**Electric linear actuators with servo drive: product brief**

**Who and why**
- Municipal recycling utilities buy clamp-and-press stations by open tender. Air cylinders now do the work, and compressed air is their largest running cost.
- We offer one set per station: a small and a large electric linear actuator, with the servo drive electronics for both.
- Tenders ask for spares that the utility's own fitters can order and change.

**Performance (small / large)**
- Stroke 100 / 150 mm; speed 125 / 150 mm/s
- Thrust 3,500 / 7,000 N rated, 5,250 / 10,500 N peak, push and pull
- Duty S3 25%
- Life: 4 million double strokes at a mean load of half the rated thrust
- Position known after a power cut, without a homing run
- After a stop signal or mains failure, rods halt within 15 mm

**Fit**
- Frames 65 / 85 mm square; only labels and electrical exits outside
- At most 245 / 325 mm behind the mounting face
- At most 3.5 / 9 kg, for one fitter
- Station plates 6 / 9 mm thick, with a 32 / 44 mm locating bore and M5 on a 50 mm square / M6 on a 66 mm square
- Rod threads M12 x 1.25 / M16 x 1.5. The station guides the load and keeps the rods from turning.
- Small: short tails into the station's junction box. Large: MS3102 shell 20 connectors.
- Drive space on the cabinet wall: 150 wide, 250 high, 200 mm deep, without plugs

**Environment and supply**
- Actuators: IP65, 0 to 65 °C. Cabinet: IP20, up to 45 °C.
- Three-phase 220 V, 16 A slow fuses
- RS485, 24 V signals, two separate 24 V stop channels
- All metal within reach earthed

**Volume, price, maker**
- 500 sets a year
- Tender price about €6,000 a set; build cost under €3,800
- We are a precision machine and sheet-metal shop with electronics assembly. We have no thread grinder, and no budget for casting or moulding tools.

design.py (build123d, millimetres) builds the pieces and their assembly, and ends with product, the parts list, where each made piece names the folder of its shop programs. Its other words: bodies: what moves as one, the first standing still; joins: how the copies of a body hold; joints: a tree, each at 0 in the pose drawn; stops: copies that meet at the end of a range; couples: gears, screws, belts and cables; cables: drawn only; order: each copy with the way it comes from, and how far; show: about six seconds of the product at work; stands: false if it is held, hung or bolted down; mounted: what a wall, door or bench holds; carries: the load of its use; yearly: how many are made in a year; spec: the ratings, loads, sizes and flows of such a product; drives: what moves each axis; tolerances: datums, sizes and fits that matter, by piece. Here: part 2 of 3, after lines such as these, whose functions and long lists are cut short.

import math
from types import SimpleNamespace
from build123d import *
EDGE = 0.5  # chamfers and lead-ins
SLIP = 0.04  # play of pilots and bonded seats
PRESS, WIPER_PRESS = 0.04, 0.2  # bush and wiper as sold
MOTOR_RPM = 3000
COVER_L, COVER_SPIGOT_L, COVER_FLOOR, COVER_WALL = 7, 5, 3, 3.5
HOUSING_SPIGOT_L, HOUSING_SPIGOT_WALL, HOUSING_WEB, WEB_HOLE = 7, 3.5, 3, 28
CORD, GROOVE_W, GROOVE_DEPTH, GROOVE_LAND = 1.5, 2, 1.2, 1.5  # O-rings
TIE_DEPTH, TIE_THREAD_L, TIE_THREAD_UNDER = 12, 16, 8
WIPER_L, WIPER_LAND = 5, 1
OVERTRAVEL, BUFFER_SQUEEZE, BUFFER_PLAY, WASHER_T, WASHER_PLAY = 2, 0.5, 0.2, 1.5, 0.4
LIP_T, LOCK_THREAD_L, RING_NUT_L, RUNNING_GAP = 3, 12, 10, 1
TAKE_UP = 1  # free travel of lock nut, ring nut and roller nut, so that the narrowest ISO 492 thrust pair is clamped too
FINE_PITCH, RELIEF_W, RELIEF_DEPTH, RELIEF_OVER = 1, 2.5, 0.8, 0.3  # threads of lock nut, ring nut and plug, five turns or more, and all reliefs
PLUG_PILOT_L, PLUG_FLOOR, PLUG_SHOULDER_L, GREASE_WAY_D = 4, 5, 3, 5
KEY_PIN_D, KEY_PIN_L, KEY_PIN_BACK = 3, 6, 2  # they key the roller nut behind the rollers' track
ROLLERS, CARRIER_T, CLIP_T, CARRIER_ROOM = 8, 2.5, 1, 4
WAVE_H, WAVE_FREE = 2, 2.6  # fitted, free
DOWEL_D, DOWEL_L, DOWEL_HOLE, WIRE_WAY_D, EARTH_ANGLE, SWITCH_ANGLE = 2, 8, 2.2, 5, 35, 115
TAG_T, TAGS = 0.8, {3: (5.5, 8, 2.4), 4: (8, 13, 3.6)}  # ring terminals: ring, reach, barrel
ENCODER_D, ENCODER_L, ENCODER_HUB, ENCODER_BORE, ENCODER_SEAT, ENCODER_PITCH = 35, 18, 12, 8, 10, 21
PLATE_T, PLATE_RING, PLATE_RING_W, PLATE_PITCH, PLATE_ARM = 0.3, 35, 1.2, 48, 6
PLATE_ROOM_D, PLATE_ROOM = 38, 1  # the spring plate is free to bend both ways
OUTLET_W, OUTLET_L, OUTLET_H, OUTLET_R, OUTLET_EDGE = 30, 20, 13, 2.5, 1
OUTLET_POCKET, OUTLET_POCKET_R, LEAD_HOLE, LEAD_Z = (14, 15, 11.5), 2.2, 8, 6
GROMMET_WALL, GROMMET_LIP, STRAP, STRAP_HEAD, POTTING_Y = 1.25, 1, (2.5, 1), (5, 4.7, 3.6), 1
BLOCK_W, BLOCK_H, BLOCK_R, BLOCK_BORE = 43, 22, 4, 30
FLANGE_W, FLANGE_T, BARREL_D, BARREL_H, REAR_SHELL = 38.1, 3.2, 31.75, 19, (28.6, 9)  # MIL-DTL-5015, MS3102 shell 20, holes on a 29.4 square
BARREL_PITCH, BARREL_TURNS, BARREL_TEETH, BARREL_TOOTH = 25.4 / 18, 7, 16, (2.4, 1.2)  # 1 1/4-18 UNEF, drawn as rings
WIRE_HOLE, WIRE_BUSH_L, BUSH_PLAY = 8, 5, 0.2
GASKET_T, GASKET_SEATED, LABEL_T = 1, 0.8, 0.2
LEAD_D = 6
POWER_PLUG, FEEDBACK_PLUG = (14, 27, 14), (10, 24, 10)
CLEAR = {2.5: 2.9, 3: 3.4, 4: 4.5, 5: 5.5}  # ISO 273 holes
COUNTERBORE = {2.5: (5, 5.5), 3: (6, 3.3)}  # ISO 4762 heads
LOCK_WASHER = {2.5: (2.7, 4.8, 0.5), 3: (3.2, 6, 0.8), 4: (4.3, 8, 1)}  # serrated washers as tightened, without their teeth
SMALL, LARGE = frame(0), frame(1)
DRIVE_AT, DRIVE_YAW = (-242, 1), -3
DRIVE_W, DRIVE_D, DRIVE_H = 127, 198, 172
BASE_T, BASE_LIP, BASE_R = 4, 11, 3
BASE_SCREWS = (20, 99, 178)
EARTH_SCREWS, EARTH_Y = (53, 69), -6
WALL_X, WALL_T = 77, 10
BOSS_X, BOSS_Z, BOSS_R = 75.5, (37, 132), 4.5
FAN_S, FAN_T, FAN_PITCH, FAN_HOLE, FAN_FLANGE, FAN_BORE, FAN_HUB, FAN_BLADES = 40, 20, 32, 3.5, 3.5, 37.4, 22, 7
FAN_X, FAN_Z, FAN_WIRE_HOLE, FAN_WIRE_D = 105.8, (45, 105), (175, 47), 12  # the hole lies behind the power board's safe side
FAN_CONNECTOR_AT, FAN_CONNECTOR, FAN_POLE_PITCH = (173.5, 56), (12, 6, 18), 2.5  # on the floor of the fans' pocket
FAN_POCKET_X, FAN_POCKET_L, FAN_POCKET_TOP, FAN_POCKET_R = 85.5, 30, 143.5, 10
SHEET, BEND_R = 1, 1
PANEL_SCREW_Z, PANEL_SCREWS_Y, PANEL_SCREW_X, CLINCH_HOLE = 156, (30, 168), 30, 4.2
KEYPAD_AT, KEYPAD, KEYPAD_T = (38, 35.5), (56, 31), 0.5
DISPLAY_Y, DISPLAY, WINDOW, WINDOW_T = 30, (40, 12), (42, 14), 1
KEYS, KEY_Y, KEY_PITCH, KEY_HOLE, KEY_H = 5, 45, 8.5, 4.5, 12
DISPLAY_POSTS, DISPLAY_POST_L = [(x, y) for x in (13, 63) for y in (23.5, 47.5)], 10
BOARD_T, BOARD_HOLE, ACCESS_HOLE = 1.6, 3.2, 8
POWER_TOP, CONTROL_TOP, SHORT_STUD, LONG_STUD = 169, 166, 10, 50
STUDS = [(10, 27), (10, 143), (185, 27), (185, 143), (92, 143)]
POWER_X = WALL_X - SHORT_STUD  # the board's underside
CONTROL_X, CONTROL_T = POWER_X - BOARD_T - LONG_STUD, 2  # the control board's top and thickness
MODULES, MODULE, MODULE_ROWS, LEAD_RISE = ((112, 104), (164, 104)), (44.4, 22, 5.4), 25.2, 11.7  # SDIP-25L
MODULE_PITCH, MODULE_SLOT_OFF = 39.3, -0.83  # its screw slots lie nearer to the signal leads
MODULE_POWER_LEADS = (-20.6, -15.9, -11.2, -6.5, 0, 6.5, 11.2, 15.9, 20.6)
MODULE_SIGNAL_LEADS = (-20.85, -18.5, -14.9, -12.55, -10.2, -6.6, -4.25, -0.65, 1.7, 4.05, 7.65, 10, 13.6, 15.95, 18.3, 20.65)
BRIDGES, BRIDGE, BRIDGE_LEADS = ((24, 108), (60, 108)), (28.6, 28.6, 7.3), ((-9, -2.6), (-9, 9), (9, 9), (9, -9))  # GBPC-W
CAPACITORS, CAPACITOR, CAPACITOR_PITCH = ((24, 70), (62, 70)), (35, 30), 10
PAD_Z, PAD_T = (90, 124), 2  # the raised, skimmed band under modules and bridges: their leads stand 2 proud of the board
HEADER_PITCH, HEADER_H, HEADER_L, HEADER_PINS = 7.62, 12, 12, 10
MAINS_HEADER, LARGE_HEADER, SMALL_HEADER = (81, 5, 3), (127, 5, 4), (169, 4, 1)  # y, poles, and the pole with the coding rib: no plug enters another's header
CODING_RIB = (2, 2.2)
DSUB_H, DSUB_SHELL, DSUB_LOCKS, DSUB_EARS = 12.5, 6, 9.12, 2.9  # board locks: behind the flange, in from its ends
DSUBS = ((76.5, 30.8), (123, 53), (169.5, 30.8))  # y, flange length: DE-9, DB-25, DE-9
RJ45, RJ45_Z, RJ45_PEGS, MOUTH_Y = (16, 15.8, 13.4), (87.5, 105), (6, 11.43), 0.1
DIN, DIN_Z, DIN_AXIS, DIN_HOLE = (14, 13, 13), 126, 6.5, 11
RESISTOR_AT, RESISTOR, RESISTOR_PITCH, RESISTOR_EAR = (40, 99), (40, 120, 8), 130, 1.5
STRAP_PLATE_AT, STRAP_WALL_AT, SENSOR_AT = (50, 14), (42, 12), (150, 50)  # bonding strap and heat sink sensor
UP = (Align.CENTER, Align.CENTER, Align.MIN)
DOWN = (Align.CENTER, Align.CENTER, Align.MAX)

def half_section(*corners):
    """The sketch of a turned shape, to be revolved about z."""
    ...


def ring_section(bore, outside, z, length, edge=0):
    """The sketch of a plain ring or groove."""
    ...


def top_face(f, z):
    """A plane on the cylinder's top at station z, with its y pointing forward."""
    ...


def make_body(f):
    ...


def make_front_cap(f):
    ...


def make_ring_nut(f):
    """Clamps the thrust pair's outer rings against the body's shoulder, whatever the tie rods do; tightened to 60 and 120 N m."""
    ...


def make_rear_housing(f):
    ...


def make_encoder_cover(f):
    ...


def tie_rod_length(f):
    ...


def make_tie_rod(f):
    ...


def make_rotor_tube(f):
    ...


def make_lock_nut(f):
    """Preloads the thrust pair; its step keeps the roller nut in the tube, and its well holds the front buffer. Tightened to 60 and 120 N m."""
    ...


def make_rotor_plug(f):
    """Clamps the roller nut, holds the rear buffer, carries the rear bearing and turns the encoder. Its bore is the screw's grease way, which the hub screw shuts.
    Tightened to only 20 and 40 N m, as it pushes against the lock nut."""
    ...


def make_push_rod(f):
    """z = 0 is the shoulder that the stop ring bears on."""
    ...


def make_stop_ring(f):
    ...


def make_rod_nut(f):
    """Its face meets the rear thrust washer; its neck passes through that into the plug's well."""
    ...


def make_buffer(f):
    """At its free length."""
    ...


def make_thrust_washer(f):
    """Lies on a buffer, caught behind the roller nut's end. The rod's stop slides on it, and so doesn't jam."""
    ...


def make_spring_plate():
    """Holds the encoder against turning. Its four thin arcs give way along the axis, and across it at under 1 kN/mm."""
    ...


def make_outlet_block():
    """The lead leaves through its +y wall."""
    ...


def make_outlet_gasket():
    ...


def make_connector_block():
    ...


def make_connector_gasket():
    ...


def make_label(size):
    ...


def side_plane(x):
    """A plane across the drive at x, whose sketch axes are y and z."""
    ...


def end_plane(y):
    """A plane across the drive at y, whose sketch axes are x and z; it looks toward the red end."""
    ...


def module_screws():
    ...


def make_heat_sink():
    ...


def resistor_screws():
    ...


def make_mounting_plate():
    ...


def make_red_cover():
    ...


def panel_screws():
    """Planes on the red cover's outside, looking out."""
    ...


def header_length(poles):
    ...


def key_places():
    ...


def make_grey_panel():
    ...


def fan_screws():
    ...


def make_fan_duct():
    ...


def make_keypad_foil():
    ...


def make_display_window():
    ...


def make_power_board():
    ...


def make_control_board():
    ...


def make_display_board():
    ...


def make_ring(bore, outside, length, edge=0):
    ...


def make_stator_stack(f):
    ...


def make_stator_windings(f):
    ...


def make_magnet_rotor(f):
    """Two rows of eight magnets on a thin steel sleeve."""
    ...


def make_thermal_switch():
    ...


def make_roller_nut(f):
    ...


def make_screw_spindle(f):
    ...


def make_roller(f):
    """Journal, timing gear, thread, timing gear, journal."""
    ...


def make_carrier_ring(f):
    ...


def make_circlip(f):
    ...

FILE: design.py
def ball_track(size):
    """Pitch diameter and ball diameter of a bearing of this bore, outside and width."""
    return (size[0] + size[1]) / 2, 0.28 * (size[1] - size[0])


def make_bearing_ring(size, outer):
    pitch, ball = ball_track(size)
    with BuildPart() as ring:
        revolve(ring_section(*((pitch + 0.6 * ball, size[1]) if outer else (size[0], pitch - 0.6 * ball)), 0, size[2], EDGE), Axis.Z)
        with Locations((0, 0, size[2] / 2)):
            Torus(pitch / 2, ball / 2 + 0.02, mode=Mode.SUBTRACT)
        for z in (2 * EDGE, size[2] - 3 * EDGE) if outer else ():
            revolve(ring_section(pitch - 0.6 * ball + 0.4, pitch + 0.6 * ball, z, EDGE), Axis.Z)  # its seals
    return ring.part


def make_bearing_balls(size, count):
    pitch, ball = ball_track(size)
    with BuildPart() as balls:
        revolve(ring_section(pitch - 0.3 * ball, pitch + 0.3 * ball, 0.35 * size[2], 0.3 * size[2]), Axis.Z)  # the cage
        with Locations((0, 0, size[2] / 2)):
            with PolarLocations(pitch / 2, count):
                Sphere(ball / 2)
    return balls.part


def make_wave_washer(f):
    rise = (WAVE_FREE - f.wave_t) / 2
    wave = lambda r: Edge.make_spline([(r * math.cos(a), r * math.sin(a), rise + rise * math.cos(3 * a)) for a in (math.radians(10 * k) for k in range(36))], periodic=True)
    with BuildPart() as washer:
        extrude(Face.make_surface_from_curves(wave(0.415 * f.rear[1]), wave(f.rear[1] / 2 - 0.2)), amount=f.wave_t, dir=(0, 0, 1))
    return washer.part


def make_wiper(f):
    rod, outside = f.rod_ground, f.wiper_d + WIPER_PRESS
    with BuildPart() as wiper:
        revolve(half_section((outside, 0), (outside, WIPER_L), (rod + 3, WIPER_L), (rod + 3, 2.5), (rod + 1, 4.5), (rod, 4), (rod + 0.8, 1.5), (rod, -1.5), (rod + 1, -1.5), (rod + 3.5, 0)), Axis.Z)
    return wiper.part


def make_o_ring(bore):
    """As sold, for the groove of a spigot that seals in this bore: stretched 1%, squeezed 20%."""
    with BuildPart() as ring:
        Torus((bore - CORD) / 2, CORD / 2)
    return ring.part


def make_encoder_body():
    with BuildPart() as body:
        revolve(half_section((ENCODER_HUB + SLIP, PLATE_ROOM), (ENCODER_D, PLATE_ROOM), (ENCODER_D, ENCODER_L, 1), (7, ENCODER_L), (7, ENCODER_SEAT + 3), (ENCODER_HUB + SLIP, ENCODER_SEAT + 3)), Axis.Z)
        with PolarLocations(ENCODER_PITCH / 2, 2, 90):
            Cylinder(5 / 2, PLATE_ROOM, align=UP)  # its mounting bosses
            Hole(2.5 / 2, 6)
        with Locations((0, ENCODER_D / 2, ENCODER_L / 2)):
            Box(10, 5, 5, mode=Mode.SUBTRACT)  # socket for its lead
    return body.part


def make_encoder_hub():
    with BuildPart() as hub:
        revolve(half_section((ENCODER_BORE, -2), (ENCODER_HUB, -2), (ENCODER_HUB, ENCODER_SEAT + 3), (CLEAR[3], ENCODER_SEAT + 3), (CLEAR[3], ENCODER_SEAT), (ENCODER_BORE, ENCODER_SEAT)), Axis.Z)
    return hub.part


def make_ring_tag(d):
    """Its wire leaves along x."""
    ring, reach, barrel = TAGS[d]
    with BuildPart() as tag:
        with BuildSketch():
            Circle(ring / 2)
            Rectangle(reach, barrel, align=(Align.MIN, Align.CENTER))
            Circle(LOCK_WASHER[d][0] / 2, mode=Mode.SUBTRACT)
        extrude(amount=TAG_T)
        with Locations((0.75 * reach, 0, 0)):
            Box(reach / 2, barrel, barrel, align=UP)
    return tag.part


def make_grommet():
    """As sold: between hole and lead its wall is squeezed 20%."""
    wall, groove = (OUTLET_L - OUTLET_POCKET[1]) / 2, LEAD_HOLE + 0.2
    bore, tip = groove - 2 * GROMMET_WALL, -wall - GROMMET_LIP
    with BuildPart() as grommet:
        revolve(half_section((bore, tip), (groove + 1, tip), (groove + 1, -wall), (groove, -wall), (groove, 0), (groove + 1.8, 0), (groove + 1.8, 1.5), (LEAD_HOLE, 5), (bore, 5)), Axis.Z)
    return grommet.part


def make_cable_tie():
    """Closed round a lead that runs along z."""
    r, (width, t) = LEAD_D / 2, STRAP
    with BuildPart() as tie:
        with BuildSketch():
            Circle(r + t)
            Rectangle(r + t, r + t, align=Align.MIN)
            Circle(r, mode=Mode.SUBTRACT)
        extrude(amount=width / 2, both=True)
        with Locations((r + STRAP_HEAD[2] / 2, r + t / 2)):
            Box(STRAP_HEAD[2], STRAP_HEAD[0], STRAP_HEAD[1])
    return tie.part


def on_lead(y):
    """A place on the lead's axis in an outlet block."""
    return Pos(0, y, LEAD_Z) * Rot(-90, 0, 0)


GROMMET_AT, LEAD_TIE_AT = on_lead(OUTLET_L / 2), on_lead(OUTLET_POCKET[1] / 2 - GROMMET_LIP - STRAP_HEAD[1] / 2)


def make_lead_potting():
    """Poured round sheath and tie in the front of the block's pocket, it holds the lead against pull and twist."""
    with BuildPart() as resin:
        with BuildSketch():
            RectangleRounded(*OUTLET_POCKET[:2], OUTLET_POCKET_R)
        extrude(amount=OUTLET_POCKET[2])
        split(bisect_by=end_plane(POTTING_Y), keep=Keep.BOTTOM)
        with Locations(on_lead(0)):
            Hole(LEAD_D / 2)
        add([GROMMET_AT * make_grommet(), LEAD_TIE_AT * make_cable_tie()], mode=Mode.SUBTRACT)
    return resin.part


def make_wire_bush(hole, length):
    outside, bore, flange = hole - BUSH_PLAY, hole - 1.8, hole + 1.6
    with BuildPart() as bush:
        revolve(half_section((bore, -length), (outside, -length, 0.3), (outside, 0), (flange, 0), (flange, 0.6), (bore, 0.6)), Axis.Z)
    return bush.part


def make_receptacle(pins, pin_d):
    with BuildPart() as receptacle:
        with BuildSketch():
            RectangleRounded(FLANGE_W, FLANGE_W, BLOCK_R)
            with Locations(*LARGE.block_screws):
                Circle(3.2 / 2, mode=Mode.SUBTRACT)
        extrude(amount=FLANGE_T)
        top, (rear_d, rear_l) = FLANGE_T + BARREL_H, REAR_SHELL
        revolve(half_section((0, -rear_l), (rear_d, -rear_l), (rear_d, FLANGE_T), (BARREL_D, FLANGE_T), (BARREL_D, top, 0.8), (BARREL_D - 4, top), (BARREL_D - 4, top - 12), (0, top - 12)), Axis.Z)
        for z in (top - 2 - k * BARREL_PITCH for k in range(BARREL_TURNS)):  # the coupling thread
            revolve(half_section((BARREL_D, z), (BARREL_D - BARREL_PITCH, z - 0.4 * BARREL_PITCH), (BARREL_D, z - 0.8 * BARREL_PITCH)), Axis.Z, mode=Mode.SUBTRACT)
        with Locations((0, 0, top)):
            with PolarLocations(BARREL_D / 2, BARREL_TEETH, 180 / BARREL_TEETH):
                Box(6, *BARREL_TOOTH, align=DOWN, mode=Mode.SUBTRACT)  # teeth on the rim
        with Locations((0, 0, top - 12)):
            with PolarLocations(7, pins, 45):
                Cylinder(pin_d / 2, 10, align=UP)
            with Locations((0, BARREL_D / 2 - 2.5)):
                Box(2, 2, 11, align=UP)  # key
    return receptacle.part


def make_lead_plug(size, columns, rows):
    """It lies on z = 0; the lead enters at y = 0."""
    w, length, h = size
    with BuildPart() as plug:
        Box(w, length, h, align=(Align.CENTER, Align.MIN, Align.MIN))
        fillet(plug.edges().filter_by(Axis.Y), 1.2)
        with BuildSketch(end_plane(length)):
            with Locations((0, h / 2)):
                with GridLocations((w - 1) / columns, (h - 1) / rows, columns, rows):
                    Rectangle((w - 1) / columns - 0.8, (h - 1) / rows - 0.8)
        extrude(amount=length / 2, mode=Mode.SUBTRACT)
        with BuildSketch(side_plane(-w / 5)):
            Polygon((0.35 * length, h), (0.8 * length, h), (0.45 * length, h + 2), (0.35 * length, h + 2), align=None)  # latch
        extrude(amount=2 * w / 5)
    return plug.part


# ---------------------------------------------------------------- bought pieces of the drive
def make_power_module():
    """Its cooling face is z = 0; the leads rise to the board."""
    with BuildPart() as module:
        Box(*MODULE, align=UP)
        with BuildSketch():
            with Locations(*[(side * MODULE[0] / 2, MODULE_SLOT_OFF) for side in (-1, 1)]):
                SlotCenterToCenter(MODULE[0] - MODULE_PITCH, CLEAR[3])
        extrude(amount=MODULE[2], mode=Mode.SUBTRACT)
        for side, leads, w in ((1, MODULE_POWER_LEADS, 1), (-1, MODULE_SIGNAL_LEADS, 0.6)):
            with Locations(*[(x, side * MODULE_ROWS / 2, MODULE[2] / 2) for x in leads]):
                Box(w, 0.6, LEAD_RISE - MODULE[2] / 2, align=UP)
                with Locations((0, -side, 0)):
                    Box(w, 2, 0.6, align=UP)
    return module.part


def make_bridge():
    with BuildPart() as bridge:
        Box(*BRIDGE, align=UP)
        fillet(bridge.edges().filter_by(Axis.Z), 2)
        Hole(5.2 / 2)
        with Locations(*BRIDGE_LEADS):
            Cylinder(0.5, LEAD_RISE, align=UP)
    return bridge.part


def make_capacitor():
    with BuildPart() as capacitor:
        Cylinder(CAPACITOR[0] / 2, CAPACITOR[1], align=UP)
        fillet(capacitor.edges().group_by(Axis.Z)[-1], 1.5)
    return capacitor.part


def make_power_header(poles, coded):
    """It lies on z = 0; its mouth is at y = 0 and looks toward +y. Pole 1 is at its +x end."""
    with BuildPart() as header:
        Box(header_length(poles), HEADER_L, HEADER_H, align=(Align.CENTER, Align.MAX, Align.MIN))
        with BuildSketch(end_plane(0)):
            with Locations((0, HEADER_H / 2)):
                with GridLocations(HEADER_PITCH, 0, poles, 1):
                    RectangleRounded(HEADER_PITCH - 1.8, HEADER_H - 4, 1)
        extrude(amount=HEADER_L - 3, mode=Mode.SUBTRACT)
        with Locations((0, -3, HEADER_H / 2)):
            with GridLocations(HEADER_PITCH, 0, poles, 1):
                Box(1, HEADER_L - 3, 1, align=(Align.CENTER, Align.MAX, Align.CENTER))  # pins, out of a finger's reach
        with Locations((((poles + 1) / 2 - coded) * HEADER_PITCH, 0, HEADER_H - 2)):
            Box(CODING_RIB[0], HEADER_L - 3, CODING_RIB[1], align=(Align.CENTER, Align.MAX, Align.MAX))  # the coding rib
    return header.part


def make_dsub(length, poles):
    """It lies on z = 0; its flange is at y = 0, the shell toward +y (IEC 60807)."""
    with BuildPart() as socket:
        Box(length, 12, DSUB_H, align=(Align.CENTER, Align.MAX, Align.MIN))
        with BuildSketch(Plane(origin=(0, 0, DSUB_H / 2), x_dir=(1, 0, 0), z_dir=(0, 1, 0))) as shell:
            Trapezoid(length - 14.2, 7.9, 80)
            fillet(shell.vertices(), 2)
            with GridLocations(length - 2 * DSUB_EARS, 0, 2, 1):
                RegularPolygon(2.7, 6)
                Circle(1.3, mode=Mode.SUBTRACT)
            for row, count in ((-1.42, poles // 2 + 1), (1.42, poles // 2)):
                with Locations((0, row)):
                    with GridLocations(2.77, 0, count, 1):
                        Rectangle(1.1, 1.1, mode=Mode.SUBTRACT)
        extrude(amount=DSUB_SHELL)
    return socket.part


def make_rj45_shield():
    """It lies on z = 0; its mouth is at y = 0 and looks toward +y."""
    with BuildPart() as shield:
        Box(*RJ45, align=(Align.CENTER, Align.MAX, Align.MIN))
        with Locations((0, 0, 1)):
            Box(RJ45[0] - 2.4, RJ45[1] - 1, RJ45[2] - 2, align=(Align.CENTER, Align.MAX, Align.MIN), mode=Mode.SUBTRACT)
    return shield.part


def make_rj45_insert():
    """The opening is that of IEC 60603-7."""
    with BuildPart() as insert:
        with Locations((0, 0, 1)):
            Box(RJ45[0] - 2.4, RJ45[1] - 1, RJ45[2] - 2, align=(Align.CENTER, Align.MAX, Align.MIN))
        for w, h in ((11.9, 6.9), (6.2, 8.6), (4.1, 10)):
            with Locations((0, 0, 1.8)):
                Box(w, RJ45[1] - 2.5, h, align=(Align.CENTER, Align.MAX, Align.MIN), mode=Mode.SUBTRACT)
    return insert.part


def make_mini_din():
    with BuildPart() as socket:
        Box(*DIN, align=(Align.CENTER, Align.MAX, Align.MIN))
        with BuildSketch(end_plane(0)):
            with Locations((0, DIN_AXIS)):
                Circle(9.5 / 2)
                Circle(8.1 / 2, mode=Mode.SUBTRACT)
                with PolarLocations(2.6, 6):
                    Rectangle(0.9, 0.9)
        extrude(amount=8, mode=Mode.SUBTRACT)
    return socket.part


def make_led_display():
    with BuildPart() as display:
        Box(40.2, 12.8, 7, align=UP)
    return display.part


def make_key():
    with BuildPart() as key:
        Box(6, 6, 3.5, align=UP)
        Cylinder(3.5 / 2, KEY_H, align=UP)
    return key.part


def make_brake_resistor():
    with BuildPart() as resistor:
        Box(*RESISTOR, align=UP)
        with Locations((0, 0, RESISTOR[2])):
            with GridLocations(4, 0, 8, 1):
                Box(1.5, RESISTOR[1], 1.5, mode=Mode.SUBTRACT)
        Box(RESISTOR[0], RESISTOR_PITCH + 10, RESISTOR_EAR, align=UP)
        with GridLocations(0, RESISTOR_PITCH, 1, 2):
            Hole(CLEAR[3] / 2)
    return resistor.part


def make_fan_connector():
    """Socket and plug, mated; the socket's side is x = 0, and the wires run along z."""
    w, t, length = FAN_CONNECTOR
    with BuildPart() as connector:
        Box(w, t, 0.65 * length, align=(Align.MIN, Align.CENTER, Align.MIN))
        with Locations((w / 2, 0, 0)):
            Box(w - 1.6, t - 1.6, length, align=UP)
        with Locations((w / 2, t / 2, length / 2)):
            Box(w / 3, 2, 0.4 * length, align=UP)  # latch
    return connector.part


def make_fan_frame():
    with BuildPart() as frame:
        with BuildSketch(Plane.XY, Plane.XY.offset(FAN_T - FAN_FLANGE)):
            RectangleRounded(FAN_S, FAN_S, 3.4)
            with GridLocations(FAN_PITCH, FAN_PITCH, 2, 2):
                Circle(FAN_HOLE / 2, mode=Mode.SUBTRACT)
        extrude(amount=FAN_FLANGE)
        Cylinder(FAN_S / 2 - 0.2, FAN_T, align=UP)
        Hole(FAN_BORE / 2)
        with BuildSketch():
            Circle(FAN_HUB / 2)
            with PolarLocations(FAN_BORE / 2 - 4, 3, 90):
                Rectangle(9, 3)
        extrude(amount=2.5)
    return frame.part


def make_fan_rotor():
    with BuildPart() as rotor:
        with Locations((0, 0, FAN_T / 2 + 1.2)):
            with PolarLocations(FAN_BORE / 2 - 5, FAN_BLADES):
                Box(10, 0.8, FAN_T - 3, rotation=(30, 0, 0))
            Cylinder(FAN_BORE / 2 - 0.6, FAN_T, mode=Mode.INTERSECT)
        with Locations((0, 0, 2.6)):
            Cylinder(FAN_HUB / 2, FAN_T - 3, align=UP)
    return rotor.part


# ---------------------------------------------------------------- fasteners
def make_cap_screw(d, length):
    head, key = {2.5: (4.5, 2), 3: (5.5, 2.5), 4: (7, 3)}[d]
    with BuildPart() as screw:
        revolve(half_section((0, -length), (d, -length, 0.12 * d), (d, 0), (head, 0), (head, d, 0.1 * d), (0, d)), Axis.Z)
        with BuildSketch(Plane.XY.offset(d)):
            RegularPolygon(key / 2, 6, major_radius=False)
        extrude(amount=-0.55 * d, mode=Mode.SUBTRACT)
    return screw.part


def make_pan_screw(d, length):
    head, high = {2.5: (5, 2.1), 3: (5.6, 2.4), 4: (8, 3.1)}[d]
    with BuildPart() as screw:
        revolve(half_section((0, -length), (d, -length, 0.12 * d), (d, 0), (head, 0), (head, high), (0, high)), Axis.Z)
        fillet(screw.edges().group_by(Axis.Z)[-1], 0.6 * high)
        with Locations((0, 0, high)):
            with PolarLocations(0, 2, angular_range=180):
                Box(0.55 * head, 0.12 * head, 1.2 * high, mode=Mode.SUBTRACT)
    return screw.part


def make_countersunk_screw(length):
    with BuildPart() as screw:  # M4
        revolve(half_section((0, -length), (4, -length, 0.4), (4, -2.48), (8.96, 0), (0, 0)), Axis.Z)
        with BuildSketch():
            RegularPolygon(2.5 / 2, 6, major_radius=False)
        extrude(amount=-1.8, mode=Mode.SUBTRACT)
    return screw.part


def make_dowel(d, length):
    with BuildPart() as dowel:
        Cylinder(d / 2, length, align=UP)
        chamfer(dowel.edges().filter_by(GeomType.CIRCLE), 0.1 * d)
    return dowel.part


def make_slotted_nut(f):
    with BuildPart() as nut:
        revolve(ring_section(f.tie_d, f.cap_nut[0], 0, f.cap_nut[1], 0.3), Axis.Z)
        with Locations((0, 0, f.cap_nut[1])):
            Box(f.cap_nut[0] + 1, *f.cap_nut_slot, align=DOWN, mode=Mode.SUBTRACT)
    return nut.part


def make_flange_nut(f):
    with BuildPart() as nut:
        with BuildSketch():
            RegularPolygon(f.tie_nut_af / 2, 6, major_radius=False)
        extrude(amount=f.tie_d)
        Cone(0.475 * f.tie_nut_af + 1.7 * f.tie_d, 0.475 * f.tie_nut_af, f.tie_d, align=UP, mode=Mode.INTERSECT)
        revolve(half_section((0, 0), (f.tie_nut_flange, 0), (f.tie_nut_flange, 1), (f.tie_nut_af - 0.2, 1.9), (0, 1.9)), Axis.Z)
        Hole(f.tie_d / 2)
    return nut.part


def make_hex_nut():
    with BuildPart() as nut:  # M3
        with BuildSketch():
            RegularPolygon(5.5 / 2, 6, major_radius=False)
            Circle(3 / 2, mode=Mode.SUBTRACT)
        extrude(amount=2.4)
    return nut.part


def make_stud(length, male):
    with BuildPart() as stud:  # M3, 5.5 across flats
        with BuildSketch():
            RegularPolygon(5.5 / 2, 6, major_radius=False)
        extrude(amount=length)
        Cylinder(3 / 2, male, align=DOWN)
        with Locations((0, 0, length)):
            Hole(3 / 2, 7)
    return stud.part


def make_clinch_nut():
    with BuildPart() as nut:
        revolve(half_section((3, -0.9), (CLINCH_HOLE, -0.9), (CLINCH_HOLE, 0), (6.3, 0), (6.3, 1.5), (3, 1.5)), Axis.Z)
    return nut.part


# ---------------------------------------------------------------- places
def cylinder_place(f):
    return Pos(*f.stands_at, f.side / 2) * Rot(0, 0, f.yaw) * Plane(origin=(0, 0, 0), x_dir=(-1, 0, 0), z_dir=(0, 1, 0)).location


def at(f, z, x=0, y=0):
    return cylinder_place(f) * Pos(x, y, z)


def on_top(f, z, height=0, x=0, y=0):
    return cylinder_place(f) * top_face(f, z).location * Pos(x, y, height)


def roller_places(f):
    return [at(f, f.shoulder_z + f.stop_ring_t + CARRIER_ROOM) * place for place in PolarLocations((f.screw_d + f.roller_d) / 2, ROLLERS)]


def screw_ends(f, inset, thickness):
    """Places of a ring at each end of the screw."""
    return [at(f, f.shoulder_z + f.stop_ring_t + z) for z in (inset, f.screw_l - inset - thickness)]


def thrust_places(f):
    return [at(f, f.bearing_z + k * f.thrust[2]) for k in (0, 1)]


def key_pin_places(f):
    return [at(f, f.plug_z - KEY_PIN_BACK) * Rot(0, turn, 0) * Pos(0, 0, f.nut_id / 2 + EDGE) for turn in (90, -90)]


def buffer_places(f):
    return [at(f, z - BUFFER_SQUEEZE / 2) for z in (f.nut_z - f.well_l, f.plug_z + WASHER_T)]


def switch_place(f):
    return at(f, f.stack_z + f.stack_l + f.winding_l) * Rot(0, 0, SWITCH_ANGLE - 90) * Pos(0, (f.stator_id + f.winding_od) / 4 + 0.2)


def earth_tag_place(f):
    """On the floor of the encoder's pocket, where a driver reaches it with the housing fitted."""
    return at(f, f.pocket_z, *f.earth_at) * Rot(0, 0, EARTH_ANGLE + 90)


FLIP = Rot(180, 0, 0)
DRIVE = Pos(*DRIVE_AT) * Rot(0, 0, DRIVE_YAW)
POWER_BOARD = DRIVE * Plane(origin=(POWER_X, 0, 0), x_dir=(0, -1, 0), z_dir=(-1, 0, 0)).location
CONTROL_BOARD = DRIVE * side_plane(CONTROL_X - CONTROL_T).location
DISPLAY_Z = DRIVE_H - DISPLAY_POST_L
FANS = [DRIVE * end_plane(DRIVE_D + SHEET).location * Pos(FAN_X, z) for z in FAN_Z]
POWER_PLUG_AT = Pos(119, -38) * Rot(0, 0, -105)
FEEDBACK_PLUG_AT = Pos(105, -74) * Rot(0, 0, 168)


def fan_nut_places():
    """In the fans' open corners, each with a flat toward the duct ring."""
    return [fan * Pos(x * FAN_PITCH / 2, y * FAN_PITCH / 2, FAN_FLANGE) * Rot(0, 0, 15 * x * y) for fan in FANS for y in (-1, 1) for x in (-1, 1)]


STRAP_TAGS = [DRIVE * Pos(*STRAP_PLATE_AT, BASE_T), DRIVE * Plane(origin=(WALL_X, *STRAP_WALL_AT), x_dir=(0, -1, 0), z_dir=(-1, 0, 0)).location]
SENSOR = DRIVE * Plane(origin=(WALL_X, *SENSOR_AT), x_dir=(0, 0, -1), z_dir=(-1, 0, 0)).location
# Where the serrated washers lie, looking out, by size and use. Each bites through the coat, so that all metal that can be touched is earthed.
EARTHING = {
    2.5: {"outlets": [on_top(SMALL, z, GASKET_SEATED + OUTLET_H - COUNTERBORE[2.5][1], x, y) for z in SMALL.block_z for x, y in SMALL.block_screws]},
    3: {"motors": [earth_tag_place(f) * Pos(0, 0, TAG_T) for f in (SMALL, LARGE)],
        "panel": [DRIVE * plane.location for plane in panel_screws()],
        "receptacles": [on_top(LARGE, z, BLOCK_H + FLANGE_T, x, y) for z in LARGE.block_z for x, y in LARGE.block_screws],
        "resistor": [DRIVE * Pos(x, y, BASE_T + RESISTOR_EAR) for x, y in resistor_screws()]},
    4: {"front": [DRIVE * end_plane(-SHEET).location * Pos(BOSS_X, z) for z in BOSS_Z],
        "rear": [DRIVE * end_plane(DRIVE_D + 2 * SHEET).location * Pos(BOSS_X, z) * FLIP for z in BOSS_Z],
        "terminals": [DRIVE * Pos(x, EARTH_Y, BASE_T) for x in EARTH_SCREWS],
        "strap": STRAP_TAGS},
}


def washer_places(d):
    return [place for places in EARTHING[d].values() for place in places]


def on_washers(d, use):
    return [place * Pos(0, 0, LOCK_WASHER[d][2]) for place in EARTHING[d][use]]


def on_power(y, z, height=BOARD_T):
    return POWER_BOARD * Pos(-y, z, height)


def on_control(y, z, height=CONTROL_T):
    return CONTROL_BOARD * Pos(y, z, height)


if __name__ == "__main__":
    S, L = SMALL, LARGE
    spring_plate, encoder_body, encoder_hub, earth_tag = make_spring_plate(), make_encoder_body(), make_encoder_hub(), make_ring_tag(3)
    small_roller, large_roller, outlet_block, connector_block = make_roller(S), make_roller(L), make_outlet_block(), make_connector_block()
    pan_m3x5, pan_m3x6, pan_m4x8, cap_m3x10 = make_pan_screw(3, 5), make_pan_screw(3, 6), make_pan_screw(4, 8), make_cap_screw(3, 10)
    assembly = Compound(children=[
        at(S, S.cap_l) * make_body(S),  # Small body-1
        at(S, 0) * make_front_cap(S),  # Small front cap-1
        at(S, S.housing_z) * make_rear_housing(S),  # Small rear housing-1
        at(S, S.cover_z) * make_encoder_cover(S),  # Small encoder cover-1
        *[at(S, -S.tie_proud, x, y) * make_tie_rod(S) for x, y in S.ties],  # Small tie rod
        *[at(S, S.cap_nut_well[1], x, y) * FLIP * make_slotted_nut(S) for x, y in S.ties],  # Small cap nut
        *[at(S, 0, x, y) * FLIP * make_flange_nut(S) for x, y in S.ties],  # Small tie rod nut
        at(S, S.stack_z) * make_stator_stack(S),  # Small stator-1
        at(S, S.stack_z) * make_stator_windings(S),  # Small windings-1
        at(S, S.magnet_z) * make_magnet_rotor(S),  # Small magnet rotor-1
        at(S, S.tube_z) * make_rotor_tube(S),  # Small rotor tube-1
        at(S, S.lock_nut_z) * make_lock_nut(S),  # Small lock nut-1
        at(S, S.plug_z) * make_rotor_plug(S),  # Small rotor plug-1
        at(S, S.bearing_z - RING_NUT_L) * make_ring_nut(S),  # Small ring nut-1
        *[place * make_buffer(S) for place in buffer_places(S)],  # Small buffer
        *[at(S, z) * make_thrust_washer(S) for z in (S.nut_z - WASHER_T, S.plug_z)],  # Small thrust washer
        at(S, S.shoulder_z) * make_push_rod(S),  # Small push rod-1
        at(S, S.shoulder_z) * make_stop_ring(S),  # Small stop ring-1
        at(S, S.shoulder_z + S.stop_ring_t + S.screw_l) * make_rod_nut(S),  # Small rod nut-1
        at(S, S.nut_z) * make_roller_nut(S),  # Small roller nut-1
        at(S, S.shoulder_z + S.stop_ring_t) * make_screw_spindle(S),  # Small screw spindle-1
        *[place * small_roller for place in roller_places(S)],  # Small roller
        *[place * make_carrier_ring(S) for place in screw_ends(S, 1.4, CARRIER_T)],  # Small carrier ring
        *[place * make_circlip(S) for place in screw_ends(S, 0.3, CLIP_T)],  # Small circlip
        *[place * make_bearing_ring(S.thrust, True) for place in thrust_places(S)],  # Small thrust bearing outer ring
        *[place * make_bearing_balls(S.thrust, 18) for place in thrust_places(S)],  # Small thrust bearing balls
        *[place * make_bearing_ring(S.thrust, False) for place in thrust_places(S)],  # Small thrust bearing inner ring
        at(S, S.rear_z) * make_bearing_ring(S.rear, True),  # Small rear bearing outer ring-1
        at(S, S.rear_z) * make_bearing_balls(S.rear, 10),  # Small rear bearing balls-1
        at(S, S.rear_z) * make_bearing_ring(S.rear, False),  # Small rear bearing inner ring-1
        at(S, S.web_z - (WAVE_H + WAVE_FREE) / 2) * make_wave_washer(S),  # Small wave washer-1
        at(S, S.bush_z) * make_ring(S.rod_d, S.bush[0] + PRESS, S.bush[1], 0.3),  # Small guide bush-1
        at(S, -S.boss_l) * make_wiper(S),  # Small wiper seal-1
        at(S, S.front_groove_z + GROOVE_W / 2) * make_o_ring(S.pilot_d),  # Small front O-ring-1
        at(S, S.housing_z - HOUSING_SPIGOT_L + GROOVE_LAND + GROOVE_W / 2) * make_o_ring(S.stator_od),  # Small rear O-ring-1
        at(S, S.cover_z - COVER_SPIGOT_L + GROOVE_LAND + GROOVE_W / 2) * make_o_ring(S.pocket_d),  # Small cover O-ring-1
        on_top(S, S.rating_label[2] + S.rating_label[1] / 2) * make_label(S.rating_label),  # Small rating label-1
        on_top(S, S.serial_label[2] + S.serial_label[1] / 2) * make_label(S.serial_label),  # Small serial label-1
        *[on_top(S, z, (GASKET_SEATED - GASKET_T) / 2) * make_outlet_gasket() for z in S.block_z],  # Outlet gasket
        *[on_top(S, z, GASKET_SEATED) * outlet_block for z in S.block_z],  # Outlet block
        *[on_top(S, z, GASKET_SEATED) * GROMMET_AT * make_grommet() for z in S.block_z],  # Lead grommet
        *[on_top(S, z, GASKET_SEATED) * LEAD_TIE_AT * make_cable_tie() for z in S.block_z],  # Lead tie
        *[on_top(S, z, GASKET_SEATED) * make_lead_potting() for z in S.block_z],  # Lead potting
        *[place * make_ring(*LOCK_WASHER[2.5]) for place in washer_places(2.5)],  # Outlet lock washer
        *[place * make_cap_screw(2.5, 12) for place in on_washers(2.5, "outlets")],  # Outlet screw, thread lock
        POWER_PLUG_AT * make_lead_plug(POWER_PLUG, 2, 2),  # Power plug-1
        FEEDBACK_PLUG_AT * make_lead_plug(FEEDBACK_PLUG, 3, 2),  # Feedback plug-1

        at(L, L.cap_l) * make_body(L),  # Large body-1
        at(L, 0) * make_front_cap(L),  # Large front cap-1
        at(L, L.housing_z) * make_rear_housing(L),  # Large rear housing-1
        at(L, L.cover_z) * make_encoder_cover(L),  # Large encoder cover-1
        *[at(L, -L.tie_proud, x, y) * make_tie_rod(L) for x, y in L.ties],  # Large tie rod
        *[at(L, L.cap_nut_well[1], x, y) * FLIP * make_slotted_nut(L) for x, y in L.ties],  # Large cap nut
        *[at(L, 0, x, y) * FLIP * make_flange_nut(L) for x, y in L.ties],  # Large tie rod nut
        at(L, L.stack_z) * make_stator_stack(L),  # Large stator-1
        at(L, L.stack_z) * make_stator_windings(L),  # Large windings-1
        at(L, L.magnet_z) * make_magnet_rotor(L),  # Large magnet rotor-1
        at(L, L.tube_z) * make_rotor_tube(L),  # Large rotor tube-1
        at(L, L.lock_nut_z) * make_lock_nut(L),  # Large lock nut-1
        at(L, L.plug_z) * make_rotor_plug(L),  # Large rotor plug-1
        at(L, L.bearing_z - RING_NUT_L) * make_ring_nut(L),  # Large ring nut-1
        *[place * make_buffer(L) for place in buffer_places(L)],  # Large buffer
        *[at(L, z) * make_thrust_washer(L) for z in (L.nut_z - WASHER_T, L.plug_z)],  # Large thrust washer
        at(L, L.shoulder_z) * make_push_rod(L),  # Large push rod-1
        at(L, L.shoulder_z) * make_stop_ring(L),  # Large stop ring-1
        at(L, L.shoulder_z + L.stop_ring_t + L.screw_l) * make_rod_nut(L),  # Large rod nut-1
        at(L, L.nut_z) * make_roller_nut(L),  # Large roller nut-1
        at(L, L.shoulder_z + L.stop_ring_t) * make_screw_spindle(L),  # Large screw spindle-1
        *[place * large_roller for place in roller_places(L)],  # Large roller
        *[place * make_carrier_ring(L) for place in screw_ends(L, 1.4, CARRIER_T)],  # Large carrier ring

        *[place * make_circlip(L) for place in screw_ends(L, 0.3, CLIP_T)],  # Large circlip
        *[place * make_bearing_ring(L.thrust, True) for place in thrust_places(L)],  # Large thrust bearing outer ring
        *[place * make_bearing_balls(L.thrust, 18) for place in thrust_places(L)],  # Large thrust bearing balls
        *[place * make_bearing_ring(L.thrust, False) for place in thrust_places(L)],  # Large thrust bearing inner ring
        at(L, L.rear_z) * make_bearing_ring(L.rear, True),  # Large rear bearing outer ring-1
        at(L, L.rear_z) * make_bearing_balls(L.rear, 10),  # Large rear bearing balls-1
        at(L, L.rear_z) * make_bearing_ring(L.rear, False),  # Large rear bearing inner ring-1
        at(L, L.web_z - (WAVE_H + WAVE_FREE) / 2) * make_wave_washer(L),  # Large wave washer-1
        at(L, L.bush_z) * make_ring(L.rod_d, L.bush[0] + PRESS, L.bush[1], 0.3),  # Large guide bush-1
        at(L, -L.boss_l) * make_wiper(L),  # Large wiper seal-1
        at(L, L.front_groove_z + GROOVE_W / 2) * make_o_ring(L.pilot_d),  # Large front O-ring-1
        at(L, L.housing_z - HOUSING_SPIGOT_L + GROOVE_LAND + GROOVE_W / 2) * make_o_ring(L.stator_od),  # Large rear O-ring-1
        at(L, L.cover_z - COVER_SPIGOT_L + GROOVE_LAND + GROOVE_W / 2) * make_o_ring(L.pocket_d),  # Large cover O-ring-1
        on_top(L, L.rating_label[2] + L.rating_label[1] / 2) * make_label(L.rating_label),  # Large rating label-1
        on_top(L, L.serial_label[2] + L.serial_label[1] / 2) * make_label(L.serial_label),  # Large serial label-1
        *[on_top(L, z, h + (GASKET_SEATED - GASKET_T) / 2) * make_connector_gasket() for h in (0, BLOCK_H - GASKET_SEATED) for z in L.block_z],  # Connector gasket
        *[on_top(L, z) * connector_block for z in L.block_z],  # Connector block
        on_top(L, L.block_z[0], BLOCK_H) * make_receptacle(4, 2.4),  # Power receptacle-1
        on_top(L, L.block_z[1], BLOCK_H) * make_receptacle(7, 2.4),  # Feedback receptacle-1
        *[place * make_pan_screw(3, 30) for place in on_washers(3, "receptacles")],  # Receptacle screw, thread lock

        *[switch_place(f) * make_thermal_switch() for f in (S, L)],  # Thermal switch
        *[place * make_dowel(KEY_PIN_D, KEY_PIN_L) for f in (S, L) for place in key_pin_places(f)],  # Key pin
        *[on_top(f, z + f.wire_hole_back) * make_wire_bush(WIRE_HOLE, WIRE_BUSH_L) for f in (S, L) for z in f.block_z],  # Wire bush
        *[at(f, f.housing_z - DOWEL_L / 2, *f.dowel_at) * make_dowel(DOWEL_D, DOWEL_L) for f in (S, L)],  # Dowel
        *[earth_tag_place(f) * earth_tag for f in (S, L)],  # Earth tag
        *[place * pan_m3x6 for place in on_washers(3, "motors")],  # Motor earth screw
        *[at(f, f.pocket_z) * spring_plate for f in (S, L)],  # Encoder spring plate
        *[at(f, f.pocket_z + PLATE_T) * encoder_body for f in (S, L)],  # Encoder
        *[at(f, f.pocket_z) * encoder_hub for f in (S, L)],  # Encoder hub
        *[at(f, f.pocket_z, 0, y * ENCODER_PITCH / 2) * FLIP * make_pan_screw(2.5, 4) for f in (S, L) for y in (-1, 1)],  # Encoder screw, thread lock
        *[at(f, f.pocket_z + PLATE_T, x * PLATE_PITCH / 2) * pan_m3x5 for f in (S, L) for x in (-1, 1)],  # Spring plate screw, thread lock
        *[at(f, f.pocket_z + ENCODER_SEAT + 3) * make_cap_screw(3, 8) for f in (S, L)],  # Hub screw, thread lock
        *[at(f, f.cover_z + COVER_L - COUNTERBORE[3][1], x, y) * cap_m3x10 for f in (S, L) for x, y in f.ties],  # Encoder cover screw

        DRIVE * make_heat_sink(),  # Heat sink-1
        DRIVE * make_mounting_plate(),  # Mounting plate-1
        DRIVE * make_red_cover(),  # Red cover-1
        DRIVE * make_grey_panel(),  # Grey panel-1
        DRIVE * make_fan_duct(),  # Fan duct-1
        DRIVE * Pos(*KEYPAD_AT, DRIVE_H) * make_keypad_foil(),  # Keypad foil-1
        DRIVE * Pos(KEYPAD_AT[0], DISPLAY_Y, DRIVE_H - WINDOW_T) * make_display_window(),  # Display window-1
        POWER_BOARD * make_power_board(),  # Power board-1
        CONTROL_BOARD * make_control_board(),  # Control board-1
        DRIVE * Pos(0, 0, DISPLAY_Z - BOARD_T) * make_display_board(),  # Display board-1
        *[on_power(y, z, PAD_T - SHORT_STUD) * make_power_module() for y, z in MODULES],  # Inverter module
        *[on_power(y, z, PAD_T - SHORT_STUD) * make_bridge() for y, z in BRIDGES],  # Rectifier bridge
        *[on_power(y, z) * make_capacitor() for y, z in CAPACITORS],  # Bus capacitor
        on_power(MAINS_HEADER[0], DRIVE_H) * make_power_header(*MAINS_HEADER[1:]),  # Mains header-1
        on_power(LARGE_HEADER[0], DRIVE_H) * make_power_header(*LARGE_HEADER[1:]),  # Large motor header-1
        on_power(SMALL_HEADER[0], DRIVE_H) * make_power_header(*SMALL_HEADER[1:]),  # Small motor header-1
        *[on_control(y, CONTROL_TOP) * make_dsub(length, 9) for y, length in DSUBS[::2]],  # Encoder socket
        on_control(DSUBS[1][0], CONTROL_TOP) * make_dsub(DSUBS[1][1], 25),  # Control socket-1
        *[on_control(MOUTH_Y, z) * Rot(0, 0, 90) * make_rj45_shield() for z in RJ45_Z],  # RJ45 jack shield
        *[on_control(MOUTH_Y, z) * Rot(0, 0, 90) * make_rj45_insert() for z in RJ45_Z],  # RJ45 jack insert
        on_control(MOUTH_Y, DIN_Z) * Rot(0, 0, 90) * make_mini_din(),  # Service socket-1
        DRIVE * Pos(KEYPAD_AT[0], DISPLAY_Y, DISPLAY_Z) * make_led_display(),  # LED display-1
        *[DRIVE * Pos(x, y, DISPLAY_Z) * make_key() for x, y in key_places()],  # Key switch
        DRIVE * Pos(*RESISTOR_AT, BASE_T) * make_brake_resistor(),  # Brake resistor-1
        on_power(*FAN_WIRE_HOLE, -SHORT_STUD) * make_wire_bush(FAN_WIRE_D, FAN_POCKET_X - WALL_X),  # Fan wire bush-1
        DRIVE * Pos(FAN_POCKET_X, *FAN_CONNECTOR_AT) * make_fan_connector(),  # Fan connector-1
        SENSOR * make_ring_tag(3),  # Heat sink sensor-1
        SENSOR * Pos(0, 0, TAG_T) * pan_m3x6,  # Sensor screw-1
        *[place * make_ring_tag(4) for place in on_washers(4, "strap")],  # Strap tag
        on_washers(4, "strap")[0] * Pos(0, 0, TAG_T) * make_pan_screw(4, 5),  # Strap plate screw-1
        on_washers(4, "strap")[1] * Pos(0, 0, TAG_T) * pan_m4x8,  # Strap wall screw-1
        *[place * make_fan_frame() for place in FANS],  # Fan frame
        *[place * make_fan_rotor() for place in FANS],  # Fan rotor
        *[on_power(y, z, -SHORT_STUD) * make_stud(SHORT_STUD, 5) for y, z in STUDS],  # Short stud
        *[on_power(y, z) * make_stud(LONG_STUD, 6) for y, z in STUDS],  # Long stud
        *[on_control(y, z, 0) * FLIP * pan_m3x6 for y, z in STUDS],  # Control board screw
        *[on_power(y, z, PAD_T + MODULE[2] - SHORT_STUD) * cap_m3x10 for y, z in module_screws()],  # Module screw
        *[on_power(y, z, PAD_T + BRIDGE[2] - SHORT_STUD) * make_cap_screw(4, 12) for y, z in BRIDGES],  # Bridge screw
        *[DRIVE * Pos(x, y, DRIVE_H) * FLIP * make_ring(3, CLINCH_HOLE, DISPLAY_POST_L) for x, y in DISPLAY_POSTS],  # Display standoff
        *[DRIVE * Pos(x, y, DISPLAY_Z - BOARD_T) * FLIP * pan_m3x6 for x, y in DISPLAY_POSTS],  # Display board screw
        *[DRIVE * plane.offset(-2 * SHEET).location * FLIP * make_clinch_nut() for plane in panel_screws()],  # Clinch nut
        *[place * make_ring(*LOCK_WASHER[3]) for place in washer_places(3)],  # Lock washer M3
        *[place * make_ring(*LOCK_WASHER[4]) for place in washer_places(4)],  # Lock washer M4
        *[place * pan_m3x6 for place in on_washers(3, "panel")],  # Panel screw
        *[place * pan_m4x8 for place in on_washers(4, "front")],  # Front cover screw
        *[place * pan_m4x8 for place in on_washers(4, "rear")],  # Rear cover screw
        *[DRIVE * end_plane(DRIVE_D + 2 * SHEET).location * Pos(x, z) * FLIP * make_pan_screw(3, 8) for x, z in fan_screws()],  # Fan screw, thread lock
        *[place * make_hex_nut() for place in fan_nut_places()],  # Fan nut
        *[DRIVE * Pos(WALL_X + WALL_T / 2, y, 0.12) * FLIP * make_countersunk_screw(12) for y in BASE_SCREWS],  # Mounting plate screw
        *[place * pan_m3x6 for place in on_washers(3, "resistor")],  # Resistor screw
        *[place * make_pan_screw(4, 5) for place in on_washers(4, "terminals")],  # Earth screw
    ])


# ---------------------------------------------------------------- the product
def point(place, *offset):
    return [round(v, 2) for v in (place * Pos(*offset)).position] if offset else [round(v, 2) for v in place.position]


def way(place, *direction):
    return [round(v, 5) for v in (place * Pos(*direction)).position - place.position]


def copies(name, last, first=1):
    return [f"{name}-{k}" for k in range(first, last + 1)]


def washers(d, use):
    """The copies of a serrated washer that serve this use."""
    uses = [name for name, places in EARTHING[d].items() for _ in places]
    return [f"Lock washer M{d}-{k}" for k, name in enumerate(uses, 1) if name == use]


def made(name, material, finish, *threads):
    return {name: {"folder": name.lower().replace(" ", "_"), "material": material, "finish": finish, **({"threads": list(threads)} if threads else {})}}


def bought(name, what, material=None, finish=None, grams=None, *threads, **more):
    entry = {"bought": what, "material": material, "finish": finish, "grams": grams, "threads": list(threads), **more}
    return {name: {key: value for key, value in entry.items() if value}}


def thread(male, d, pitch, z0, z1, x=0, y=0):
    return {"male": male, "d": d, "pitch": pitch, "from": [x, y, z0], "to": [x, y, z1]}


def cylinder_pieces(f):
    n, large = f.name, f is LARGE
    motor = f"frameless servo motor {f.stator_od} x {f.stack_l}, 8 poles, 220 V, {f.motor_kw} kW, {f.rated_nm} N m, {MOTOR_RPM} rpm, stator outside js7"
    screw = f"inverted planetary roller screw {f.screw_d} x {f.lead}, 8 rollers, nut {f.nut_od} x {f.nut_l:g}, filled with EP lithium complex grease NLGI 2"
    thrust = "angular contact ball bearing {} ({} x {} x {}), 30 degrees, sealed and greased, one of a matched back-to-back pair".format(f.thrust_type, *f.thrust)
    rear = "deep groove ball bearing {} ({} x {} x {}), sealed and greased".format(f.rear_type, *f.rear)
    tube_end, tie, ring_z = f.plug_z + f.plug_l - f.tube_z, tie_rod_length(f), f.bearing_z - RING_NUT_L - f.cap_l
    o_ring = lambda bore: f"ORING {bore - 2 * CORD:g}x{CORD}"
    return {
        # Seats, threads and the faces between cap, body, rear housing and blocks stay bare, so that the housing is one earthed whole.
        **made(f"{n} body", "aluminium 6063-T6", BLACK, thread(False, f.ring_thread, FINE_PITCH, ring_z, ring_z + RING_NUT_L + TAKE_UP - RELIEF_W)),
        **made(f"{n} front cap", "aluminium 6061-T6", BLACK),
        **made(f"{n} rear housing", "aluminium 6061-T6", BLACK, *[thread(False, f.tie_d, f.tie_thread, 0, TIE_DEPTH + 1, x, y) for x, y in f.ties]),
        **made(f"{n} encoder cover", "aluminium 6061-T6", BLACK),
        # Tie rods and the encoder cover's screws are set in the rear housing with thread lock
        **made(f"{n} tie rod", "alloy steel 42CrMo4", "nickel", thread(True, f.tie_d, f.tie_thread, 0, f.tie_proud + TIE_THREAD_UNDER), thread(True, f.tie_d, f.tie_thread, tie, tie - TIE_THREAD_L)),
        **made(f"{n} rotor tube", "alloy steel 42CrMo4", "steel", thread(True, f.thrust[0], FINE_PITCH, 0, f.bearing_z - f.tube_z - 2), thread(False, f.plug_thread, FINE_PITCH, tube_end, tube_end - f.plug_l + PLUG_PILOT_L + RELIEF_W)),
        **made(f"{n} lock nut", "steel C45", "blackened steel", thread(False, f.thrust[0], FINE_PITCH, f.nut_z - f.lock_nut_z + RELIEF_W, f.bearing_z - f.lock_nut_z)),
        **made(f"{n} ring nut", "steel C45", "blackened steel", thread(True, f.ring_thread, FINE_PITCH, 0, RING_NUT_L)),
        **made(f"{n} rotor plug", "steel C45", "steel", thread(True, f.plug_thread, FINE_PITCH, PLUG_PILOT_L + RELIEF_W, f.plug_l)),
        **made(f"{n} push rod", "alloy steel 42CrMo4", "steel", thread(True, f.stub_thread, f.stub_pitch, f.stub_l, f.pack_l - f.rod_nut_l + RELIEF_W - 1)),
        **made(f"{n} stop ring", "steel C45", "steel"),
        **made(f"{n} rod nut", "steel C45", "steel", thread(False, f.stub_thread, f.stub_pitch, 0, f.rod_nut_l + f.rod_nut_neck)),
        **made(f"{n} buffer", "TPU", "#c9772b plastic"),
        **made(f"{n} thrust washer", "stainless steel 304", "dark grey paint"),
        **made(f"{n} rating label", "PET", "#d4d4d0 plastic"),
        **made(f"{n} serial label", "PET", "white plastic" if large else "#9ea3a6 plastic"),
        **bought(f"{n} tie rod nut", f"serrated flange nut M{f.tie_d}, class 8, zinc plated, DIN 6923", "steel, class 8", "zinc steel", (2.1, 3.8)[large], thread(False, f.tie_d, f.tie_thread, 0, f.tie_d)),
        **bought(f"{n} cap nut", f"slotted round nut M{f.tie_d}, steel, zinc plated, DIN 546", "steel", "zinc steel", (1.3, 2.4)[large], thread(False, f.tie_d, f.tie_thread, 0, f.cap_nut[1])),
        **bought(f"{n} stator", motor, "laminated silicon steel", "steel", (295, 860)[large]),
        **bought(f"{n} windings", motor, "copper, potted", "copper", (165, 500)[large]),
        **bought(f"{n} magnet rotor", motor, "neodymium magnets on a steel sleeve", "nickel", (110, 340)[large]),
        **bought(f"{n} roller nut", screw, "bearing steel", "ground steel", (239, 565)[large]),
        **bought(f"{n} screw spindle", screw, "bearing steel", "ground steel", (22, 56)[large]),
        **bought(f"{n} roller", screw, "bearing steel", "ground steel", (3.2, 8.5)[large]),
        **bought(f"{n} carrier ring", screw, "bronze", "bronze", (5.5, 11)[large]),
        **bought(f"{n} circlip", screw, "spring steel", "blackened steel", (0.6, 0.8)[large]),
        **bought(f"{n} thrust bearing outer ring", thrust, "bearing steel", "ground steel", (36, 112)[large]),
        **bought(f"{n} thrust bearing balls", thrust, "steel balls in a brass cage", "brass", (14, 50)[large]),
        **bought(f"{n} thrust bearing inner ring", thrust, "bearing steel", "ground steel", (27, 82)[large]),
        **bought(f"{n} rear bearing outer ring", rear, "bearing steel", "ground steel", (20, 35)[large]),
        **bought(f"{n} rear bearing balls", rear, "steel balls in a steel cage", "steel", (7, 13)[large]),
        **bought(f"{n} rear bearing inner ring", rear, "bearing steel", "ground steel", (12, 21)[large]),
        **bought(f"{n} wave washer", f"wave spring washer for a {f.rear[1]} mm bearing, strip {f.wave_t}, {WAVE_FREE} high, {(60, 75)[large]} N at {WAVE_H}", "spring steel", "bright steel", (1.1, 1.9)[large], flexible=True),
        **bought(f"{n} guide bush", f"wrapped composite bush {f.rod_d} x {f.bush[0]} x {f.bush[1]}", "steel strip with sintered bronze and PTFE lining", "bronze", (6.7, 19)[large]),
        **bought(f"{n} wiper seal", f"steel-cased rod wiper seal {f.rod_d} x {f.wiper_d} x {WIPER_L}", "polyurethane in a steel case", "#1d3532 plastic", (3, 5)[large]),
        **bought(f"{n} front O-ring", o_ring(f.pilot_d)),
        **bought(f"{n} rear O-ring", o_ring(f.stator_od)),
        **bought(f"{n} cover O-ring", o_ring(f.pocket_d)),
    }


def own(f, name, each=1):
    """This cylinder's copies of a piece that both cylinders use."""
    return copies(name, each * (1 + (f is LARGE)), 1 + each * (f is LARGE))


def cylinder_bodies(f):
    n = f.name
    return {
        f"{n.lower()} rod": [f"{n} push rod-1", f"{n} stop ring-1", f"{n} rod nut-1", f"{n} screw spindle-1", *copies(f"{n} circlip", 2)],
        f"{n.lower()} rollers": [*copies(f"{n} roller", ROLLERS), *copies(f"{n} carrier ring", 2)],
        f"{n.lower()} rotor": [f"{n} rotor tube-1", f"{n} magnet rotor-1", f"{n} roller nut-1", f"{n} lock nut-1", f"{n} rotor plug-1", *copies(f"{n} buffer", 2), *copies(f"{n} thrust washer", 2),
                               *copies(f"{n} thrust bearing inner ring", 2), f"{n} rear bearing inner ring-1", *own(f, "Key pin", 2), *own(f, "Encoder hub"), *own(f, "Hub screw, thread lock")],
    }


def cylinder_joins(f):
    n = f.name
    return [
        [f"{n} stator-1", f"{n} body-1", "press"],  # shrunk in, with the body at 150 C and the leads under the wire hole
        [f"{n} magnet rotor-1", f"{n} rotor tube-1", "glue"],
        *[[pin, f"{n} rotor tube-1", "press"] for pin in own(f, "Key pin", 2)],
        [f"{n} lock nut-1", f"{n} rotor tube-1", "glue"],  # medium thread lock, here and in the next three
        [f"{n} ring nut-1", f"{n} body-1", "glue"],
        [f"{n} rotor plug-1", f"{n} rotor tube-1", "glue"],
        [f"{n} rod nut-1", f"{n} push rod-1", "glue"],
        *[[ring, f"{n} rotor tube-1", "press"] for ring in copies(f"{n} thrust bearing inner ring", 2)],
        [f"{n} rear bearing inner ring-1", f"{n} rotor plug-1", "press"],
        [f"{n} guide bush-1", f"{n} front cap-1", "press"],
        [f"{n} wiper seal-1", f"{n} front cap-1", "press"],
        [*own(f, "Dowel"), f"{n} rear housing-1", "press"],
        [*own(f, "Thermal switch"), f"{n} windings-1", "glue"],
        *[[bush, f"{n} {piece}-1", "glue"] for bush, piece in zip(own(f, "Wire bush", 2), ("body", "rear housing"))],  # bedded in silicone
        [f"{n} rating label-1", f"{n} body-1", "glue"],
        [f"{n} serial label-1", f"{n} body-1", "glue"],
    ]


def travel(f):
    """From buffer to buffer: the stroke, and the overtravel at each end."""
    return [-f.drawn_out - OVERTRAVEL, f.stroke - f.drawn_out + OVERTRAVEL]


def cylinder_stops(f):
    n = f.name
    return [{"joint": f"{n.lower()} stroke", "at": end, "between": pair} for end, pair in zip(travel(f), ([f"{n} rod nut-1", f"{n} thrust washer-2"], [f"{n} stop ring-1", f"{n} thrust washer-1"]))]


def cylinder_joints(f):
    n, axis = f.name.lower(), {"at": point(at(f, 0)), "axis": way(at(f, 0), 0, 0, -1)}
    return [
        {"name": f"{n} stroke", "type": "slide", "on": "frame", "moves": f"{n} rod", **axis, "range": travel(f)},
        {"name": f"{n} rotor", "type": "hinge", "on": "frame", "moves": f"{n} rotor", **axis},
        {"name": f"{n} rollers", "type": "hinge", "on": f"{n} rod", "moves": f"{n} rollers", **axis},
    ]


def cylinder_couples(f):
    """The rotor makes one turn for each lead; the rollers orbit as the planets of a gear with a fixed sun."""
    n, orbit = f.name, f.nut_id / (f.nut_id + f.screw_d)
    return [
        {"follows": f"{n.lower()} rollers", "drive": f"{n.lower()} stroke", "ratio": -orbit * 360 / f.lead, "between": [f"{n} roller-1", f"{n} screw spindle-1"], "unit": True},
        {"follows": f"{n.lower()} rotor", "drive": f"{n.lower()} rollers", "ratio": 1 / orbit, "between": [f"{n} roller nut-1", f"{n} roller-1"], "unit": True},
    ]


def put(names, side=None, travel=None):
    return {"put": [names] if isinstance(names, str) else names, **({"from": side, "travel": travel} if side else {})}


def group(name, *steps):
    return {"group": name, "steps": list(steps)}
